Harbour operators, container owners and site managers secure gates, chains and doors under one master key system. They need a brass padlock that takes their own small format interchangeable core (SFIC), sold without core or key, so that a lost key means a new core in seconds and not a new lock. It hangs outdoors by the sea and knocks against painted doors. Pushing the shackle home must lock it, and thin shims must not open it. The owner chooses whether the key is held while the lock is open, and can exchange the shackle, but only when unlocked.

The core is 35 mm long, with a figure-eight section of 14.2 by 25.1 mm. In its rear are two drive holes, 2.2 mm wide, 14 mm deep and 7 mm apart, centred on the key's lobe. The control key turns them by 15° and draws in a lug, which otherwise sits behind a shoulder 12 mm inside the mouth.

The maker is a lock firm with machining, presswork, moulding, die casting, heat treatment, plating and assembly, and buys castings, forgings, sintered parts, wire goods and fasteners.

| Target | Limit |
|---|---|
| Yearly volume | 20,000 |
| Factory cost without core | €14 |
| Size, locked | 60 × 30 × 100 mm |
| Mass without core | 450 g |
| Clear opening in shackle | at least 17 wide, 18 mm high |
| Hasp hole to enter | 11 mm |
| Open end of shackle | 1 mm clear of body, swings right round |
| Pull when locked | 4 kN without yielding |
| Pull when open | 100 N |
| Key turn | 85 to 100°, firm stops at 1 N m |
| Force to close | 20 N |
| Salt spray, ISO 9227 | works after 240 h |

# The design

**What the pull and the key demand**

1. **Load cases.** The 4 kN pull sizes the locking parts: 2 kN per leg if both legs lock. A key forced with 1 N m loads the drive holes with 1000/7 = 143 N each. When the lock is open, only a 100 N hand pull remains. Salt air rules out plated carbon steel, whose first scratch rusts.

**Locking both legs without a latch to shim**

2. **Two balls and a cam.** A sprung latch is cheap, but a shim can push it back. One ball on one leg would carry all 4 kN and push the cam sideways with 4/tan 40° = 4.8 kN, with nothing opposite. I use two 8 mm balls with a cam between them. Each thrusts inward with 2/tan 40° = 2.4 kN, and the thrusts cancel across the cam. No spring carries the pull.

3. **Ball position.** The balls sit 8.5 mm from the centre and enter the round of each leg by 2.75 mm. Their centres stay 1.05 mm inside the edges of the shackle bores, so the body's roof takes the lift. That roof is 3.1 mm thick.

4. **A hardened cam.** Free-cutting brass C360 would save hardening and slower machining, but at 4 kN the balls would bed into its race by an estimated 0.01 to 0.02 mm. I use hardened stainless 420, with a race of 4.1 mm radius that wraps the 4 mm radius of the balls and spreads their load. After a quarter turn, two scallops let the balls in.

**Fitting a wide core between two legs**

5. **The core goes off centre.** The cam must lie midway between the legs and in line with the key's lobe. The other lobe therefore runs left, under the short leg, and leaves 2.4 mm of brass beside the long leg's bore. With the cavity centred in the body, the same wall would move the long leg out to 19.95 mm and make the lock about 65 mm wide over its bumper, beyond the 60 mm limit.

6. **Body size.** The body is 50 × 22.5 × 57 mm. Lobes of 14.3 mm leave 4.1 mm of wall at the middle of each face, but only 2.0 mm beside the left lobe behind the bumper. A millimetre of height adds about 8.5 g of solid section, so the mechanism is kept short above the core. One cusp of the cavity is cut away from 12 mm inward for the lug.

7. **A passage with lips.** The ball passage is drilled 7.2 mm from the right side and undercut to 8.2 mm between the legs. At full width throughout, an 8 mm ball could fall into an empty shackle bore. A pressed brass plug closes the entry.

**A shackle that lifts, swings and comes out**

8. **Bar and bend.** Bar of 9.5 mm enters an 11 mm hole with room to swing. The legs stand 29 mm apart on centres, which gives a bend radius of 1.5 diameters. Taken as half a ring, the bow sees 4000 × 14.5/π = 18.5 N m, or about 220 MPa. At a notch, 58 mm² remains: 2000/58 plus bending of 2000 × 3.7/52 gives about 180 MPa, before the bow's bending adds its share. Stainless 420 is hardened for the contact with the balls.

9. **Ramps and neck.** The lower flanks of the notches stand at 40° to the leg and push the balls inward as the shackle rises. Flat ones would take each ball's 2/sin 40° = 3.1 kN on a spot about 0.9 mm across, and dent. A groove of 4.1 mm radius down each ramp draws the spot out to about 4.6 mm. The long leg has a 7.3 mm neck on which it swivels, and a flat from neck to notch. Measured from that flat, its ball engages by only 1.65 mm.

10. **Stop screw.** A 3 mm shank crosses the edge of the long leg's bore. The neck's flank meets it after 18 mm of lift. At 100 N the slanted contact presses with about 190 N; over 6.3 mm of exposed shank that is 190 × 6.3/4/2.65 = 113 MPa. Backing the screw out frees an unlocked shackle. When locked, the balls still hold it.

**From the buyer's core to the cam**

11. **Driver and prongs.** Two hardened 2 mm prongs are pressed through a brass driver. One also stands in a gap in the cam, so the key can turn back about 95° alone. An M3 screw pins driver to cam; with it in, the key is held until the shackle is shut. The prongs' points reach a hole up to 1.1 − 0.15 = 0.95 mm aside; the control key puts it 7 × sin 7.5° = 0.91 mm aside.

12. **One plate for two jobs.** A 1.2 mm brass plate on the cavity floor traps the driver, and its tab stops the turn at both ends. The tab takes 1000/4.7 = 210 N.

13. **Springs.** The shackle spring has 0.7 mm wire, 8.1 mm mean diameter and 11 turns: 70,000 × 0.7⁴/(8 × 8.1³ × 11) = 0.36 N/mm. It gives 8.9 N shut and 2.4 N open. The cam spring gives about 26 N mm at rest and 60 N mm at 90°.

**Living by the sea**

14. **Drain, don't seal.** Both shackle bores have 3 mm drains, one through the bottom and one through the left side. Waterproof grease protects the mechanism. A TPE bumper stands 2 mm proud to spare paint.

**Making 20,000 a year**

- Body: sawn from drawn brass bar, milled, drilled in a jig, tumbled and brushed. But for the groove and the bevels, its section is constant along its height.
- Shackle: bent from annealed bar; spigot and neck turned, toe milled, flat broached; notches milled from the side with an 8.2 mm ball cutter on a 5 mm neck; hardened and polished.
- Cam: turned from annealed stainless bar, then milled, drilled and tapped; hardened.
- Driver: turned from brass bar, then milled and drilled.
- Prongs, stop screw and plug: headed from wire, which wastes little metal. One prong serves both places.
- Stop plate: stamped from C260 strip, with webs wider than its thickness.
- Springs: coiled from stainless 301 and stress relieved.
- Bumper: injection moulded, parted along its ridge.
- Bought: two 8 mm stainless balls, an M2.5 × 6 button head screw, an M3 × 8 dog point screw.

**Building it through the cavity**

1. Press in the plug, mill it flush and brush it with the body.
2. Drop in the shackle spring, hold the shackle down on it until the plate is on, and drive in the stop screw.
3. Pass the greased balls through the cam bore into their notches.
4. Slip the cam spring on the cam and insert both unwound, with the scallops passing the balls.
5. Press the prongs into the driver and set it on the cam.
6. Wind the spring by 70° with a forked key on the prongs. Slide the plate down the key and screw it on.
7. Fit the M3 screw, then stretch the bumper into its groove. All three screws get removable thread locker.

**Check against the brief**

| Target | Verdict |
|---|---|
| Core | Met on size: 14.3 mm lobes, 25.2 mm span, 35.2 mm free depth. Prong capture has 0.04 mm in hand, less than the driver's 0.05 mm of radial play: finer points or a closer fit must be worked out before release, then tested |
| Size | Met: 54 × 26.5 × 87 mm over the bumper |
| Mass | Met: about 400 g |
| Clear opening | Met: 19.5 × 20.5 mm |
| Hasp hole | Met: 9.5 mm bar |
| Open end | Met: 1.8 mm, about 1.1 mm with the leg tilted in its bore |
| 4 kN locked | Missed. The lock should stay shut, but the balls bed into the brass roof by an estimated 0.01 to 0.02 mm, and may still mark race and ramps. Roof bending is estimated at 230 MPa against a yield of about 310: to be tested. Before release, the balls need roof seats of hardened stainless, which may make the body taller. How the seats get in, what holds them and how much roof stays above them has to be worked out; a sample must then hold 4 kN without yielding. The model doesn't have the seats |
| 100 N open | Met in the shank, at 113 MPa against a yield of about 205 for stainless 304; the thin brass above its hole is to be tested |
| Key turn | Not yet shown: 90° as drawn, but up to about 99° with all play, which leaves 1° for tolerances. Their sum has to be worked out |
| 1 N m at stops | To be tested |
| Closing force | To be tested; estimated at 12 N, greased |
| Salt spray | To be tested; hardened 420 resists salt less well than 304 |
| Cost | Not costed: a costing against the €14 is needed before release. The headed parts, common prong and dual-purpose plate serve it; the hardened cam and milled notches add to it, and the seats will too |

Three points still open, and one trade-off I accept:
- The stop screw's hole passes only 0.45 mm under the ball passage. The locked pull does not bear there, but the 100 N open pull can. The stress in that brass has to be worked out, and the screw set lower if it is too high.
- With the M3 screw out, a key turned only 50 to 75° and back can leave the shackle partly lifted until it is pressed home. The scallops must be reshaped to prevent this, or the buyer asked whether it may stay.
- I accept that the mechanism is assembled deep in the cavity, under spring load.
- The notches leave the balls only 0.1 mm of room all round, while the legs can shift 0.2 mm in their bores. Whether the balls still drop in with the shackle pushed aside is to be tested, once wider notches or closer bores have been worked out.

design.py (build123d, millimetres) builds the pieces and their assembly, and ends with product, the parts list, where each made piece names the folder of its shop programs. Its other words: bodies: what moves as one, the first standing still; joins: how the copies of a body hold; joints: a tree, each at 0 in the pose drawn; after: joints that move first; flexible: thin and springy; stops: copies that meet at the end of a range; springs: their two ends; order: each copy with the way it comes from, and how far; show: about six seconds of the product at work; stands: false if it is held, hung or bolted down; yearly: how many are made in a year; spec: the ratings, loads, sizes and flows of such a product; turn: leaves its place by turning.

FILE: design.py
"""Brass padlock with double ball locking, for a small format interchangeable core (SFIC)."""
from math import cos, radians, sin, sqrt, tan

from build123d import *


# Body
WIDTH, THICK, HEIGHT = 50, 22.5, 57
FACE_R, SIDE_R, CORNER_R, EDGE = 110, 18, 0.8, 0.5
BEVEL, BEVEL_A = 2.1, 30  # flat bevel along the top of each face: width in plan, angle to the face
BEVEL_DROP = BEVEL / tan(radians(BEVEL_A))
DRAIN_D, SIDE_DRAIN_Z = 3, 40
SIDE_DRAIN_DEPTH, DRILL_POINT = 6.5, 118

# Cavity for a seven-pin SFIC, 14.2 by 25.1 and 35 long; the lobe of the core's plug lies on the z axis
LOBE_D, LOBE_PITCH = 14.3, 10.9
LOBES = [(0, 0), (-LOBE_PITCH, 0)]
MOUTH_D, MOUTH_DEPTH, MOUTH_EDGE = 14.5, 3.5, 0.4
FLOOR_Z = 37.8
LUG_Y, LUG_Z, LUG_LENGTH = 7, 12, 24  # recess for the SFIC's control lug

# Bumper
BUMPER_Z, BUMPER_W, BUMPER_RIDGE, BUMPER_SHOULDER = 4.2, 4.5, 2, 0.6
GROOVE_DEPTH, BUMPER_TIGHT = 1.5, 0.6  # the bore is moulded smaller than the groove, for 3% of stretch

# Shackle
SHACKLE_D, LEG_X, CLEAR_HEIGHT = 9.5, 14.5, 20.5
BOW_Z = HEIGHT + CLEAR_HEIGHT + SHACKLE_D / 2 - LEG_X
LEG_BORE_D, LEG_BORE_EDGE, TOE_Z, HEEL_Z, DEEP_FLOOR_Z = 9.9, 0.3, 40.8, 20.7, 3.5
TOE_CHAMFER, TOE_A, NECK_D, NECK_R = 2.2, 30, 7.3, 2.5
SPIGOT_D, SPIGOT_H, SPIGOT_CHAMFER = 7, 3.5, 1  # centres the spring, and pushes the ball aside when a shackle is put in
OVERTRAVEL, OPEN_GAP = 0.5, 1.8  # under the short leg, when locked and when open
SHORT_FLOOR_Z = TOE_Z - OVERTRAVEL
LIFT = HEIGHT - TOE_Z + OPEN_GAP

# Stop screw, M5; its tip seats on the floor of its hole while its thread is still clear of the shackle's bore
STOP_X, STOP_Y, STOP_Z = 9.2, -9.4, 43.7
STOP_D, STOP_PITCH, STOP_SINK_D, SOCKET_AF = 5, 0.8, 6.5, 2.5
STOP_THREAD, STOP_LENGTH, SHANK_D, SOCKET_DEPTH = 4.8, 16, 3, 2.5
STOP_TAP_DEPTH, STOP_HOLE_D, STOP_HOLE_DEPTH = 7.9, 3.1, THICK / 2 + STOP_Y + STOP_LENGTH
STOP_CORE_DEPTH = 9.1  # the core hole of the thread ends short of the ball passage

# Balls, their passage and its plug
BALL_D, BALL_X, BALL_Z = 8, 8.5, 49.8
NOTCH_R, NOTCH_RISE, RAMP_A = 4.1, 0.8, 40  # the notch is drawn out upward for the overtravel; its lower flank is a grooved ramp
PASSAGE_D, WINDOW_D, LIP_X = 8.2, 7.2, 10.5  # drilled smaller than the balls, and undercut between two lips
PLUG_D, PLUG_X, PLUG_KNURL_D, PLUG_KNURL_H = 9, 20.5, 9.1, 3.5  # its straight knurl, drawn at the crests, bites into the bored seat
PLUG_CHAMFER, PLUG_LEAD = 0.2, 0.5  # lead-in of the knurl

# Neck of the long leg: when open, its lower flank cradles the stop screw and the ball runs on it
FLAT_X = LEG_X - NECK_D / 2
NECK_LOW_Z = STOP_Z - LIFT + sqrt((NECK_R - SHANK_D / 2) ** 2 - (STOP_X - FLAT_X + NECK_R) ** 2)
NECK_HIGH_Z = BALL_Z - LIFT + 1

# Driver and stop plate
TURN = 90
HUB_D, HUB_H, HUB_FLAT, FLANGE_H = 10.6, 2.5, 2.4, 1.3
PRONG_D, PRONG_PITCH, PRONG_LENGTH, PRONG_EDGE = 2, 7, 16.5, 0.2  # SFIC throw pins
POINT_D, POINT_LENGTH = 0.3, 2.3  # the points find a plug that the control key holds turned by 15 degrees
PRONGS, PRONG_UPS = [(0, -PRONG_PITCH / 2), (0, PRONG_PITCH / 2)], [1.8, -0.1]  # the first stands in the cam, the second leads into the core
KNURL_D, KNURL_LENGTH = 2.08, 1.9
KNURL_Z = PRONG_LENGTH - PRONG_UPS[0] - KNURL_LENGTH
PLATE_T, PLATE_D, PLATE_HOLE_D, PLATE_CORNER_R, TAB = 1.2, 14.1, 11, 0.6, HUB_FLAT + 0.05
PLATE_WAIST = 8.9  # between two round reliefs that clear the cusps of the SFIC cavity
SCREW_D, SCREW_PITCH, SCREW_LENGTH, SCREW_AT, SCREW_CLEAR_D, SCREW_TAP_DEPTH = 2.5, 0.45, 6, (-8.2, 3.4), 2.7, 5.6
SCREW_HEAD_D, SCREW_HEAD_H, SCREW_SOCKET_AF = 4.7, 1.4, 1.5

# Conversion screw, ISO 4028 M3; its dog point seats in the cam, and it passes freely through the driver
SET_D, SET_PITCH, SET_LENGTH, SET_SOCKET_AF, DOG_D, DOG_LENGTH = 3, 0.5, 8, 1.5, 2, 1.75
SET_AT, SET_CLEAR_D, SET_DEPTH, SET_TAP_DEPTH = (2.1, 0.6), 3.4, 5.5, 4.6

# Cam
CAM_BORE_D, CAM_BORE_Z, HEAD_BORE_D, HEAD_BORE_Z = 13, 46.2, 10.6, 54.3
CAM_D, CAM_NECK_D, COLLAR_D, COLLAR_H, END_PLAY, CAM_EDGE = 10.4, 9, 12.9, 1.2, 0.2, 0.2
RACE_D, RACE_R, WEB = 8.9, 4.1, 2.8  # the race is a ring groove that fits the balls
SCALLOPS = [(270, 4.5), (97, 7)]  # direction and radius; the wide one leaves the left ball free while the lock stands open
GAP_A, GAP_SPAN, GAP_R = 223, 128, 4.5  # the gap in the neck takes a prong on one flank and the spring's leg on the other
CAM_Z = FLOOR_Z + FLANGE_H
CAM_H = HEAD_BORE_Z - END_PLAY - CAM_Z
HEAD_Z = BALL_Z - PASSAGE_D / 2 - END_PLAY - CAM_Z  # top of the collar, from the end of the neck
NECK_H = HEAD_Z - COLLAR_H
BALL_TRAVEL = BALL_X + BALL_D / 2 - LEG_X + LEG_BORE_D / 2
OPEN_TRAVEL, OPEN_TURN = BALL_X + BALL_D / 2 - FLAT_X, 75  # where the long leg holds its ball, and that ball the cam

# Springs
COIL_D, COIL_WIRE, COIL_TURNS, COIL_FREE, COIL_FITTED = 8.8, 0.7, 11, 42, HEEL_Z - DEEP_FLOOR_Z
TORSION_R, TORSION_WIRE, TORSION_TURNS, TORSION_PITCH, TORSION_PRELOAD = 5.7, 0.8, 4.8, 0.85, 70
HOOK_R, HOOK_A, LOWER_LEG, UPPER_LEG, TORSION_Z = 1.6, 15, 1.2, 1.8, CAM_Z + 0.5
TORSION_PLACE = Pos(Z=TORSION_Z) * Rot(Z=GAP_A - GAP_SPAN / 2 - HOOK_A - 360 * TORSION_TURNS)
POCKET_D, POCKET_DEPTH, POCKET_OUT, POCKET_ASIDE = 3.5, 3, 7.25, -2.4  # the lower leg bears on its wall
POCKET_AT = tuple((TORSION_PLACE * Pos(POCKET_OUT, POCKET_ASIDE)).position)[:2]

UP = (Align.CENTER, Align.CENTER, Align.MIN)


def body_section(grow=0):
    """The section of the body: crowned faces and rounder sides."""
    with BuildSketch() as section:
        SlotOverall(WIDTH + 2 * grow, 2 * (SIDE_R + grow))
        for side in (1, -1):
            with Locations((0, side * (FACE_R - THICK / 2))):
                Circle(FACE_R + grow, mode=Mode.INTERSECT)
        fillet([v for v in section.vertices() if abs(v.Y) > CORNER_R], CORNER_R + max(grow, 0))
    return section.sketch


def drill(plane, d, depth):
    """Cuts a blind hole with its drill point, from the plane along its normal."""
    with Locations(plane):
        Cylinder(d / 2, depth, align=UP, mode=Mode.SUBTRACT)
    with Locations(plane.offset(depth)):
        Cone(d / 2, 0, d / 2 / tan(radians(DRILL_POINT / 2)), align=UP, mode=Mode.SUBTRACT)


def tap(plane, d, pitch, depth, core_depth=None):
    """Cuts a blind thread, whose hole is drilled two pitches deeper unless its depth is given."""
    drill(plane, d - pitch, core_depth or depth + 2 * pitch)
    with Locations(plane):
        Cylinder(d / 2, depth, align=UP, mode=Mode.SUBTRACT)


def hex_socket(plane, across_flats, depth):
    with BuildSketch(plane) as hexagon:
        RegularPolygon(across_flats / 2, 6, major_radius=False)
    extrude(hexagon.sketch, depth, mode=Mode.SUBTRACT)


def make_body():
    with BuildPart() as body:
        extrude(body_section(), HEIGHT)
        chamfer(body.edges().filter_by(Plane.XY), EDGE)
        with BuildSketch(Plane.YZ):
            Polygon((THICK / 2 - BEVEL, HEIGHT), (THICK / 2, HEIGHT - BEVEL_DROP), (THICK / 2, HEIGHT), align=None)
            mirror(about=Plane.YZ)
        extrude(amount=WIDTH / 2, both=True, mode=Mode.SUBTRACT)
        with BuildSketch(Plane.XY.offset(BUMPER_Z)):  # bumper groove
            add(body_section(EDGE))
            add(body_section(-GROOVE_DEPTH), mode=Mode.SUBTRACT)
        extrude(amount=BUMPER_W, mode=Mode.SUBTRACT)

        # SFIC cavity, with a seat for the core's face plate
        with Locations(*LOBES):
            Cylinder(LOBE_D / 2, FLOOR_Z, align=UP, mode=Mode.SUBTRACT)
            Cylinder(MOUTH_D / 2, MOUTH_DEPTH, align=UP, mode=Mode.SUBTRACT)
            Cone(MOUTH_D / 2 + MOUTH_EDGE, MOUTH_D / 2, MOUTH_EDGE, align=UP, mode=Mode.SUBTRACT)
        with Locations((-LOBE_PITCH / 2, LUG_Y / 2, LUG_Z)):
            Box(LOBE_PITCH, LUG_Y, LUG_LENGTH, align=UP, mode=Mode.SUBTRACT)

        # cam bore, spring pocket and the hole for the plate screw
        Cylinder(CAM_BORE_D / 2, CAM_BORE_Z, align=UP, mode=Mode.SUBTRACT)
        Cylinder(HEAD_BORE_D / 2, HEAD_BORE_Z, align=UP, mode=Mode.SUBTRACT)
        drill(Plane((*POCKET_AT, FLOOR_Z)), POCKET_D, POCKET_DEPTH)
        tap(Plane((*SCREW_AT, FLOOR_Z)), SCREW_D, SCREW_PITCH, SCREW_TAP_DEPTH)

        # shackle bores, each with a drain
        with Locations((LEG_X, 0, DEEP_FLOOR_Z), (-LEG_X, 0, SHORT_FLOOR_Z)):
            Cylinder(LEG_BORE_D / 2, HEIGHT, align=UP, mode=Mode.SUBTRACT)
        with Locations(*((x, 0, HEIGHT - LEG_BORE_EDGE) for x in (LEG_X, -LEG_X))):
            Cone(LEG_BORE_D / 2, LEG_BORE_D / 2 + LEG_BORE_EDGE, LEG_BORE_EDGE, align=UP, mode=Mode.SUBTRACT)
        drill(Plane((LEG_X, 0, 0)), DRAIN_D, DEEP_FLOOR_Z)
        drill(Plane((-WIDTH / 2, 0, SIDE_DRAIN_Z), z_dir=(1, 0, 0)), DRAIN_D, SIDE_DRAIN_DEPTH)

        # ball passage, whose lips keep both balls out of the empty shackle bores
        with Locations(Plane((WIDTH / 2, 0, BALL_Z), z_dir=(-1, 0, 0))):
            Cylinder(WINDOW_D / 2, WIDTH / 2 + LEG_X, align=UP, mode=Mode.SUBTRACT)
        with Locations(Plane((PLUG_X, 0, BALL_Z), z_dir=(1, 0, 0))):
            Cylinder(PLUG_D / 2, WIDTH / 2, align=UP, mode=Mode.SUBTRACT)
        with Locations(Plane((0, 0, BALL_Z), z_dir=(1, 0, 0))):
            Cylinder(PASSAGE_D / 2, 2 * LIP_X, mode=Mode.SUBTRACT)

        # countersunk hole for the stop screw
        face = Plane((STOP_X, -THICK / 2, STOP_Z), z_dir=(0, 1, 0))
        tap(face, STOP_D, STOP_PITCH, STOP_TAP_DEPTH, STOP_CORE_DEPTH)
        with Locations(face):
            Cylinder(STOP_HOLE_D / 2, STOP_HOLE_DEPTH, align=UP, mode=Mode.SUBTRACT)
            Cone(STOP_SINK_D / 2, 0, STOP_SINK_D / 2, align=UP, mode=Mode.SUBTRACT)
    return body.part


def notch_path():
    """The path of a ball cutter down a ramp, drawn upright, from the place where the ball sits."""
    with BuildPart() as path:
        with BuildSketch(Plane.YZ):
            with Locations((0, -NOTCH_R / 2)):
                SlotCenterToCenter(NOTCH_R, 2 * NOTCH_R, rotation=90)
            Rectangle(2 * NOTCH_R, 6 * NOTCH_R, align=(Align.MIN, Align.CENTER), mode=Mode.INTERSECT)
        revolve(axis=Axis.Z)
    return path.part


def make_shackle():
    ramp = notch_path()
    with BuildPart() as shackle:
        with BuildLine(Plane.XZ):
            Line((LEG_X, HEEL_Z), (LEG_X, BOW_Z))
            CenterArc((0, BOW_Z), LEG_X, 0, 180)
            Line((-LEG_X, BOW_Z), (-LEG_X, TOE_Z))
        with BuildSketch(Plane((LEG_X, 0, HEEL_Z))):
            Circle(SHACKLE_D / 2)
        sweep()
        toe = shackle.faces().filter_by(Plane.XY).sort_by(Axis.Z)[-1]
        chamfer(toe.edges(), TOE_CHAMFER, TOE_CHAMFER / tan(radians(TOE_A)), reference=toe)
        chamfer(shackle.edges().sort_by(Axis.Z)[0], EDGE)
        with Locations((LEG_X, 0, HEEL_Z - SPIGOT_H)):
            Cylinder(SPIGOT_D / 2, SPIGOT_H, align=UP)
        end = shackle.faces().sort_by(Axis.Z)[0]
        chamfer(end.edges(), SPIGOT_CHAMFER, SPIGOT_CHAMFER / tan(radians(TOE_A)), reference=end)
        with BuildSketch(Plane.XZ):  # neck on which it swivels
            with Locations((FLAT_X - NECK_R, (NECK_LOW_Z + NECK_HIGH_Z) / 2)):
                SlotCenterToCenter(NECK_HIGH_Z - NECK_LOW_Z, 2 * NECK_R, rotation=90)
        revolve(axis=Axis((LEG_X, 0, 0), (0, 0, 1)), mode=Mode.SUBTRACT)
        with BuildSketch(Plane.XZ):  # flat that runs level from the neck into the long leg's notch
            with Locations((FLAT_X, NECK_HIGH_Z)):
                Rectangle(NECK_R, BALL_Z - NECK_HIGH_Z, align=(Align.MAX, Align.MIN))
        extrude(amount=SHACKLE_D, both=True, mode=Mode.SUBTRACT)
        for side in (1, -1):  # ball notches: room for the overtravel, then the grooved ramp
            with Locations((side * BALL_X, 0, BALL_Z + NOTCH_RISE)):
                Sphere(NOTCH_R, mode=Mode.SUBTRACT)
            add(Pos(side * BALL_X, 0, BALL_Z) * Rot(Y=side * RAMP_A) * ramp, mode=Mode.SUBTRACT)
    return shackle.part


def make_bumper():
    with BuildPart() as bumper:
        for z, proud in ((0, BUMPER_SHOULDER), (BUMPER_W / 2, BUMPER_RIDGE), (BUMPER_W, BUMPER_SHOULDER)):
            with BuildSketch(Plane.XY.offset(z)):
                add(body_section(proud))
        loft(ruled=True)
        extrude(body_section(-GROOVE_DEPTH - BUMPER_TIGHT), BUMPER_W, mode=Mode.SUBTRACT)
    return bumper.part


def make_stop_screw():
    with BuildPart() as screw:
        Cylinder(STOP_D / 2, STOP_THREAD, align=UP)
        chamfer(screw.edges().filter_by(GeomType.CIRCLE), EDGE)
        Cylinder(SHANK_D / 2, STOP_LENGTH, align=UP)
        chamfer(screw.edges().sort_by(Axis.Z)[-1], EDGE)
        hex_socket(Plane.XY, SOCKET_AF, SOCKET_DEPTH)
    return screw.part


def make_plug():
    # Closes the ball passage: a knurled slug is pressed down to its ledge any way round, then milled flush and brushed with the body
    with BuildPart() as plug:
        Cylinder(PLUG_D / 2, WIDTH / 2 - PLUG_X, align=UP)
        Cylinder(PLUG_KNURL_D / 2, PLUG_KNURL_H, align=UP)
        end = plug.faces().sort_by(Axis.Z)[0]
        chamfer(end.edges(), PLUG_CHAMFER, PLUG_LEAD, reference=end)
        with Locations((0, 0, WIDTH / 2 - PLUG_X - SIDE_R)):
            Cylinder(SIDE_R, 2 * PLUG_D, rotation=(0, 90, 0), mode=Mode.INTERSECT)
    return plug.part


def make_cam():
    # Holds the balls out in its race, or takes them into its scallops after a quarter turn
    with BuildPart() as cam:
        Cylinder(CAM_NECK_D / 2, NECK_H, align=UP)
        with BuildSketch():
            x, y = CAM_D * cos(radians(GAP_SPAN / 2)), CAM_D * sin(radians(GAP_SPAN / 2))
            gap = Polygon((0, 0), (x, -y), (x, y), align=None, rotation=GAP_A)
            fillet(gap.vertices().sort_by_distance((0, 0, 0))[0], GAP_R)
        extrude(amount=NECK_H, mode=Mode.SUBTRACT)
        with Locations((0, 0, NECK_H)):
            Cylinder(COLLAR_D / 2, COLLAR_H, align=UP)
        chamfer(cam.edges().sort_by(Axis.Z)[-1], CAM_EDGE)
        with Locations((0, 0, HEAD_Z)):
            Cylinder(CAM_D / 2, CAM_H - HEAD_Z, align=UP)
        chamfer(cam.edges().sort_by(Axis.Z)[-1], CAM_EDGE)
        with Locations((0, 0, BALL_Z - CAM_Z)):
            Torus(RACE_D / 2 + RACE_R, RACE_R, mode=Mode.SUBTRACT)
        with BuildSketch(Plane.XY.offset(HEAD_Z)):
            for angle, r in SCALLOPS:
                with PolarLocations(WEB / 2 + r, 1, angle):
                    Circle(r)
        extrude(amount=CAM_H, mode=Mode.SUBTRACT)
        with Locations(SET_AT):
            Cylinder((SET_D - SET_PITCH) / 2, SET_DEPTH, align=UP, mode=Mode.SUBTRACT)
            Cylinder(SET_D / 2, SET_TAP_DEPTH, align=UP, mode=Mode.SUBTRACT)
    return cam.part


def make_driver():
    # Carries the prongs; the flat of its hub meets the stop plate's tab at both ends of the turn
    with BuildPart() as driver:
        with BuildSketch():
            Circle(HUB_D / 2)
            split(bisect_by=Plane.YZ.offset(-HUB_FLAT))
        extrude(amount=-HUB_H)
        Cylinder(COLLAR_D / 2, FLANGE_H, align=UP)
        with Locations(*PRONGS):
            Hole(PRONG_D / 2)
        with Locations(SET_AT):
            Hole(SET_CLEAR_D / 2)
    return driver.part


def make_stop_plate():
    # Of half-hard strip; lies on the cavity floor and holds driver and cam in
    with BuildPart() as plate:
        with BuildSketch():
            with Locations(*LOBES):
                Circle(PLATE_D / 2)
            with Locations((-LOBE_PITCH / 2, 0)), PolarLocations(PLATE_WAIST / 2 + PLATE_CORNER_R, 2, 90):
                Circle(PLATE_CORNER_R, mode=Mode.SUBTRACT)
            with BuildSketch(mode=Mode.SUBTRACT):
                Circle(PLATE_HOLE_D / 2)
                with Locations((-TAB, -TAB)):
                    Rectangle(PLATE_D, PLATE_D, align=Align.MAX, mode=Mode.SUBTRACT)
        extrude(amount=PLATE_T)
        fillet([e for e in plate.edges().filter_by(Axis.Z) if abs(e.center().Y) > PLATE_CORNER_R], PLATE_CORNER_R)
        with Locations(SCREW_AT):
            Hole(SCREW_CLEAR_D / 2)
    return plate.part


def cam_spring_path():
    """An outward leg for the body's pocket, a right-hand coil, and an inward leg for the cam's gap."""
    with BuildLine() as path:
        coil = Helix(TORSION_PITCH, TORSION_PITCH * TORSION_TURNS, TORSION_R)
        inward = Vector(-1, 0, 0).rotate(Axis.Z, 360 * TORSION_TURNS)
        for end, along, toward, leg in ((coil @ 0, -(coil % 0), Vector(1, 0, 0), LOWER_LEG), (coil @ 1, coil % 1, inward, UPPER_LEG)):
            hook = TangentArc(end, end + (along + toward) * HOOK_R, tangent=along)
            Line(hook @ 1, hook @ 1 + (hook % 1) * leg)
    return Wire(path.edges())


def make_cam_spring():
    # Turns the cam back to locked
    path = cam_spring_path()
    with BuildPart() as spring:
        with BuildSketch(Plane(path @ 0, z_dir=path % 0)):
            Circle(TORSION_WIRE / 2)
        sweep(path=path)
    return spring.part


def make_shackle_spring():
    with BuildPart() as spring:
        Cylinder(COIL_D / 2, COIL_FITTED, align=UP)
        Hole(COIL_D / 2 - COIL_WIRE)
    return spring.part


def make_ball():
    with BuildPart() as ball:
        Sphere(BALL_D / 2)
    return ball.part


def make_prong():
    # A hardened, pointed pin, held in the driver by a band of straight knurl that is drawn at its crests
    with BuildPart() as pin:
        Cylinder(PRONG_D / 2, PRONG_LENGTH, align=UP)
        chamfer(pin.edges().sort_by(Axis.Z)[-1], PRONG_EDGE)
        tip = pin.faces().sort_by(Axis.Z)[0]
        chamfer(tip.edges(), (PRONG_D - POINT_D) / 2, POINT_LENGTH, reference=tip)
        with Locations((0, 0, KNURL_Z)):
            Cylinder(KNURL_D / 2, KNURL_LENGTH, align=UP)
    return pin.part


def make_plate_screw():
    with BuildPart() as screw:
        Cylinder(SCREW_HEAD_D / 2, SCREW_HEAD_H, align=UP)
        fillet(screw.edges().sort_by(Axis.Z)[-1], 0.9 * SCREW_HEAD_H)
        with Locations((0, 0, -SCREW_LENGTH)):
            Cylinder(SCREW_D / 2, SCREW_LENGTH, align=UP)
        hex_socket(Plane.XY.offset(SCREW_HEAD_H), SCREW_SOCKET_AF, -SCREW_HEAD_H / 2)
    return screw.part


def make_conversion_screw():
    # Pins the driver to the cam, so the key is held while the shackle is open; without it the key turns back alone
    with BuildPart() as screw:
        with Locations((0, 0, DOG_LENGTH - SET_LENGTH)):
            Cylinder(SET_D / 2, SET_LENGTH - DOG_LENGTH, align=UP)
        with Locations((0, 0, -SET_LENGTH)):
            Cylinder(DOG_D / 2, DOG_LENGTH, align=UP)
        hex_socket(Plane.XY, SET_SOCKET_AF, -SET_LENGTH / 4)
    return screw.part

if __name__ == "__main__":
    ball, prong = make_ball(), make_prong()
    assembly = Compound(children=[
        make_body(),  # Body-1
        make_shackle(),  # Shackle-1
        Pos(Z=BUMPER_Z) * make_bumper(),  # Bumper-1
        Pos(STOP_X, STOP_Y, STOP_Z) * Rot(X=-90) * make_stop_screw(),  # Stop screw-1
        Pos(PLUG_X, 0, BALL_Z) * Rot(Y=90) * make_plug(),  # Plug-1
        Pos(LEG_X, 0, DEEP_FLOOR_Z) * make_shackle_spring(),  # Shackle spring-1
        *[Pos(x, 0, BALL_Z) * ball for x in (-BALL_X, BALL_X)],  # Ball
        Pos(Z=CAM_Z) * make_cam(),  # Cam-1
        TORSION_PLACE * make_cam_spring(),  # Cam spring-1
        Pos(Z=FLOOR_Z) * make_driver(),  # Driver-1
        *[Pos(*at, CAM_Z + up - PRONG_LENGTH) * prong for at, up in zip(PRONGS, PRONG_UPS)],  # Prong
        Pos(*SET_AT, CAM_Z + SET_DEPTH - SET_LENGTH) * Rot(X=180) * make_conversion_screw(),  # Conversion screw-1
        Pos(Z=FLOOR_Z - PLATE_T) * make_stop_plate(),  # Stop plate-1
        Pos(*SCREW_AT, FLOOR_Z - PLATE_T) * Rot(X=180) * make_plate_screw(),  # Plate screw-1
    ])

ABOVE, BELOW = [0, 0, 1], [0, 0, -1]
SPRING_TIPS = sorted((list((TORSION_PLACE * cam_spring_path()) @ end) for end in (0, 1)), key=lambda tip: tip[2])

product = {
    "name": "Brass padlock for a small format interchangeable core",
    "yearly": 20000,
    "pieces": {
        "Body": {"folder": "body", "material": "brass C360", "finish": "brushed brass"},
        "Shackle": {"folder": "shackle", "material": "stainless steel 420", "finish": "polished stainless steel"},
        "Prong": {"folder": "prong", "material": "stainless steel 420", "finish": "stainless steel"},
        "Bumper": {"folder": "bumper", "material": "TPE", "finish": "#3c3d40 plastic"},
        "Stop screw": {"folder": "stop_screw", "material": "stainless steel 304", "finish": "stainless steel",
                       "threads": [{"male": True, "d": STOP_D, "pitch": STOP_PITCH, "from": [0, 0, 0], "to": [0, 0, STOP_THREAD]}]},
        "Plug": {"folder": "plug", "material": "brass C260", "finish": "brushed brass"},
        "Cam": {"folder": "cam", "material": "stainless steel 420", "finish": "stainless steel"},
        "Driver": {"folder": "driver", "material": "brass C360", "finish": "brass"},
        "Stop plate": {"folder": "stop_plate", "material": "brass C260", "finish": "brass"},
        "Shackle spring": {"folder": "shackle_spring", "material": "stainless spring steel 301", "finish": "stainless steel"},
        "Cam spring": {"folder": "cam_spring", "material": "stainless spring steel 301", "finish": "stainless steel", "flexible": True},
        "Ball": {"bought": f"BALL {BALL_D}", "material": "stainless steel 420", "finish": "stainless steel"},
        "Plate screw": {"bought": f"ISO7380 M{SCREW_D}x{SCREW_LENGTH} A2", "material": "stainless steel 304", "finish": "stainless steel"},
        "Conversion screw": {"bought": f"dog point set screw ISO 4028 M{SET_D}x{SET_LENGTH} A2", "material": "stainless steel 304", "finish": "stainless steel",
                             "threads": [{"male": True, "d": SET_D, "pitch": SET_PITCH, "from": [0, 0, 0], "to": [0, 0, DOG_LENGTH - SET_LENGTH]}]},
    },
    "bodies": {
        "frame": ["Body-1"],
        # The conversion screw is fitted, and pins the driver to the cam
        "cam": ["Cam-1", "Driver-1", "Prong-1", "Prong-2", "Conversion screw-1"],
        "left ball": ["Ball-1"],
        "right ball": ["Ball-2"],
        "shackle": ["Shackle-1"],
    },
    "joins": [
        ["Plug-1", "Body-1", "press"], ["Prong-1", "Driver-1", "press"], ["Prong-2", "Driver-1", "press"],
        ["Stop screw-1", "Body-1", "glue"], ["Conversion screw-1", "Cam-1", "glue"], ["Plate screw-1", "Body-1", "glue"],
    ],
    "joints": [
        {"name": "key", "type": "hinge", "on": "frame", "moves": "cam", "at": [0, 0, CAM_Z], "axis": ABOVE, "range": [0, TURN]},
        # The balls roll free: the ramps of the rising legs push them into the scallops, and the sprung cam pushes them out
        {"name": "left ball", "type": "slide", "on": "frame", "moves": "left ball", "at": [-BALL_X, 0, BALL_Z], "axis": [1, 0, 0], "range": [0, BALL_TRAVEL], "after": {"key": TURN}},
        {"name": "right ball", "type": "slide", "on": "frame", "moves": "right ball", "at": [BALL_X, 0, BALL_Z], "axis": [-1, 0, 0], "range": [0, BALL_TRAVEL], "after": {"key": TURN}},
        # The shackle swivels only at the top of its lift; unlocked, it can be drawn out once the stop screw is undone
        {"name": "shackle", "type": "turn-slide", "on": "frame", "moves": "shackle", "at": [LEG_X, 0, HEIGHT], "axis": ABOVE,
         "range": {"slide": [-OVERTRAVEL, LIFT], "turn": [-180, 180]}, "after": {"key": TURN, "left ball": BALL_TRAVEL, "right ball": BALL_TRAVEL, "shackle.slide": LIFT}},
    ],
    "stops": [
        {"joint": "key", "at": 0, "between": ["Driver-1", "Stop plate-1"]},
        {"joint": "key", "at": TURN, "between": ["Driver-1", "Stop plate-1"]},
        {"joint": "shackle.slide", "at": -OVERTRAVEL, "between": ["Shackle-1", "Body-1"]},
        {"joint": "shackle.slide", "at": LIFT, "between": ["Shackle-1", "Stop screw-1"]},
    ],
    "springs": [
        {"copy": "Shackle spring-1", "from": ["frame", [LEG_X, 0, DEEP_FLOOR_Z]], "to": ["shackle", [LEG_X, 0, HEEL_Z]]},
        {"copy": "Cam spring-1", "from": ["frame", SPRING_TIPS[0]], "to": ["cam", SPRING_TIPS[1]]},
    ],
    "order": [
        {"put": ["Body-1"]},
        {"put": ["Plug-1"], "from": [1, 0, 0], "travel": 10},
        {"put": ["Shackle spring-1"], "from": ABOVE, "travel": 60},
        # The shackle is held down against its spring until the stop plate is on
        {"put": ["Shackle-1"], "from": ABOVE, "travel": 50},
        {"put": ["Stop screw-1"], "from": [0, -1, 0], "travel": 22},
        # Balls, notches, cam and springs go in with waterproof grease, which also keeps the balls in their notches
        {"put": ["Ball-1"], "path": [[BALL_X, 0, 0], [0, 0, -60]]},
        {"put": ["Ball-2"], "path": [[-BALL_X, 0, 0], [0, 0, -60]]},
        # The spring is slipped on at the bench. Unwound, the cam passes the balls by its scallops; wound, it hangs on them by its race
        {"group": "cam", "steps": [
            {"put": ["Cam-1"]},
            {"put": ["Cam spring-1"], "from": BELOW, "travel": 10},
        ]},
        {"put": ["@cam"], "turn": {"at": [0, 0, CAM_Z], "axis": ABOVE, "angle": -TORSION_PRELOAD}, "from": BELOW, "travel": 60},
        {"group": "driver", "steps": [
            {"put": ["Driver-1"]},
            {"put": ["Prong-1", "Prong-2"], "from": ABOVE, "travel": 20},
        ]},
        # A forked key on the prongs winds the spring, and holds it while the plate slides down it and is screwed on
        {"put": ["@driver"], "from": BELOW, "travel": 45},
        {"put": ["Stop plate-1"], "from": BELOW, "travel": 40},
        {"put": ["Plate screw-1"], "from": BELOW, "travel": 45},
        {"put": ["Conversion screw-1"], "from": BELOW, "travel": 45},
        # The bumper is stretched over the body and let into its groove
        {"put": ["Bumper-1"], "from": BELOW, "travel": 12},
    ],
    "show": [
        {"move": {"key": TURN}, "seconds": 0.8},
        {"move": {"left ball": BALL_TRAVEL, "right ball": OPEN_TRAVEL}, "seconds": 0.1},
        {"move": {"shackle.slide": LIFT}, "seconds": 0.6},
        {"move": {"key": OPEN_TURN}, "seconds": 0.2},
        {"move": {"shackle.turn": 180}, "seconds": 1.6},
        {"move": {"shackle.turn": 0}, "seconds": 1.6},
        {"move": {"shackle.slide": 0}, "seconds": 0.9},
        {"move": {"left ball": 0, "right ball": 0}, "seconds": 0.1},
        {"move": {"key": 0}, "seconds": 0.5},
    ],
    "stands": False,
    "spec": {
        "size": [WIDTH + 2 * BUMPER_RIDGE, THICK + 2 * BUMPER_RIDGE, HEIGHT + CLEAR_HEIGHT + SHACKLE_D],
        "grams": 400,
        "loads": [{"on": "Shackle-1", "newtons": 4000, "way": ABOVE, "at": [0, 0, HEIGHT + CLEAR_HEIGHT]}, {"joint": "key", "newton_metres": 1}],
    },
}
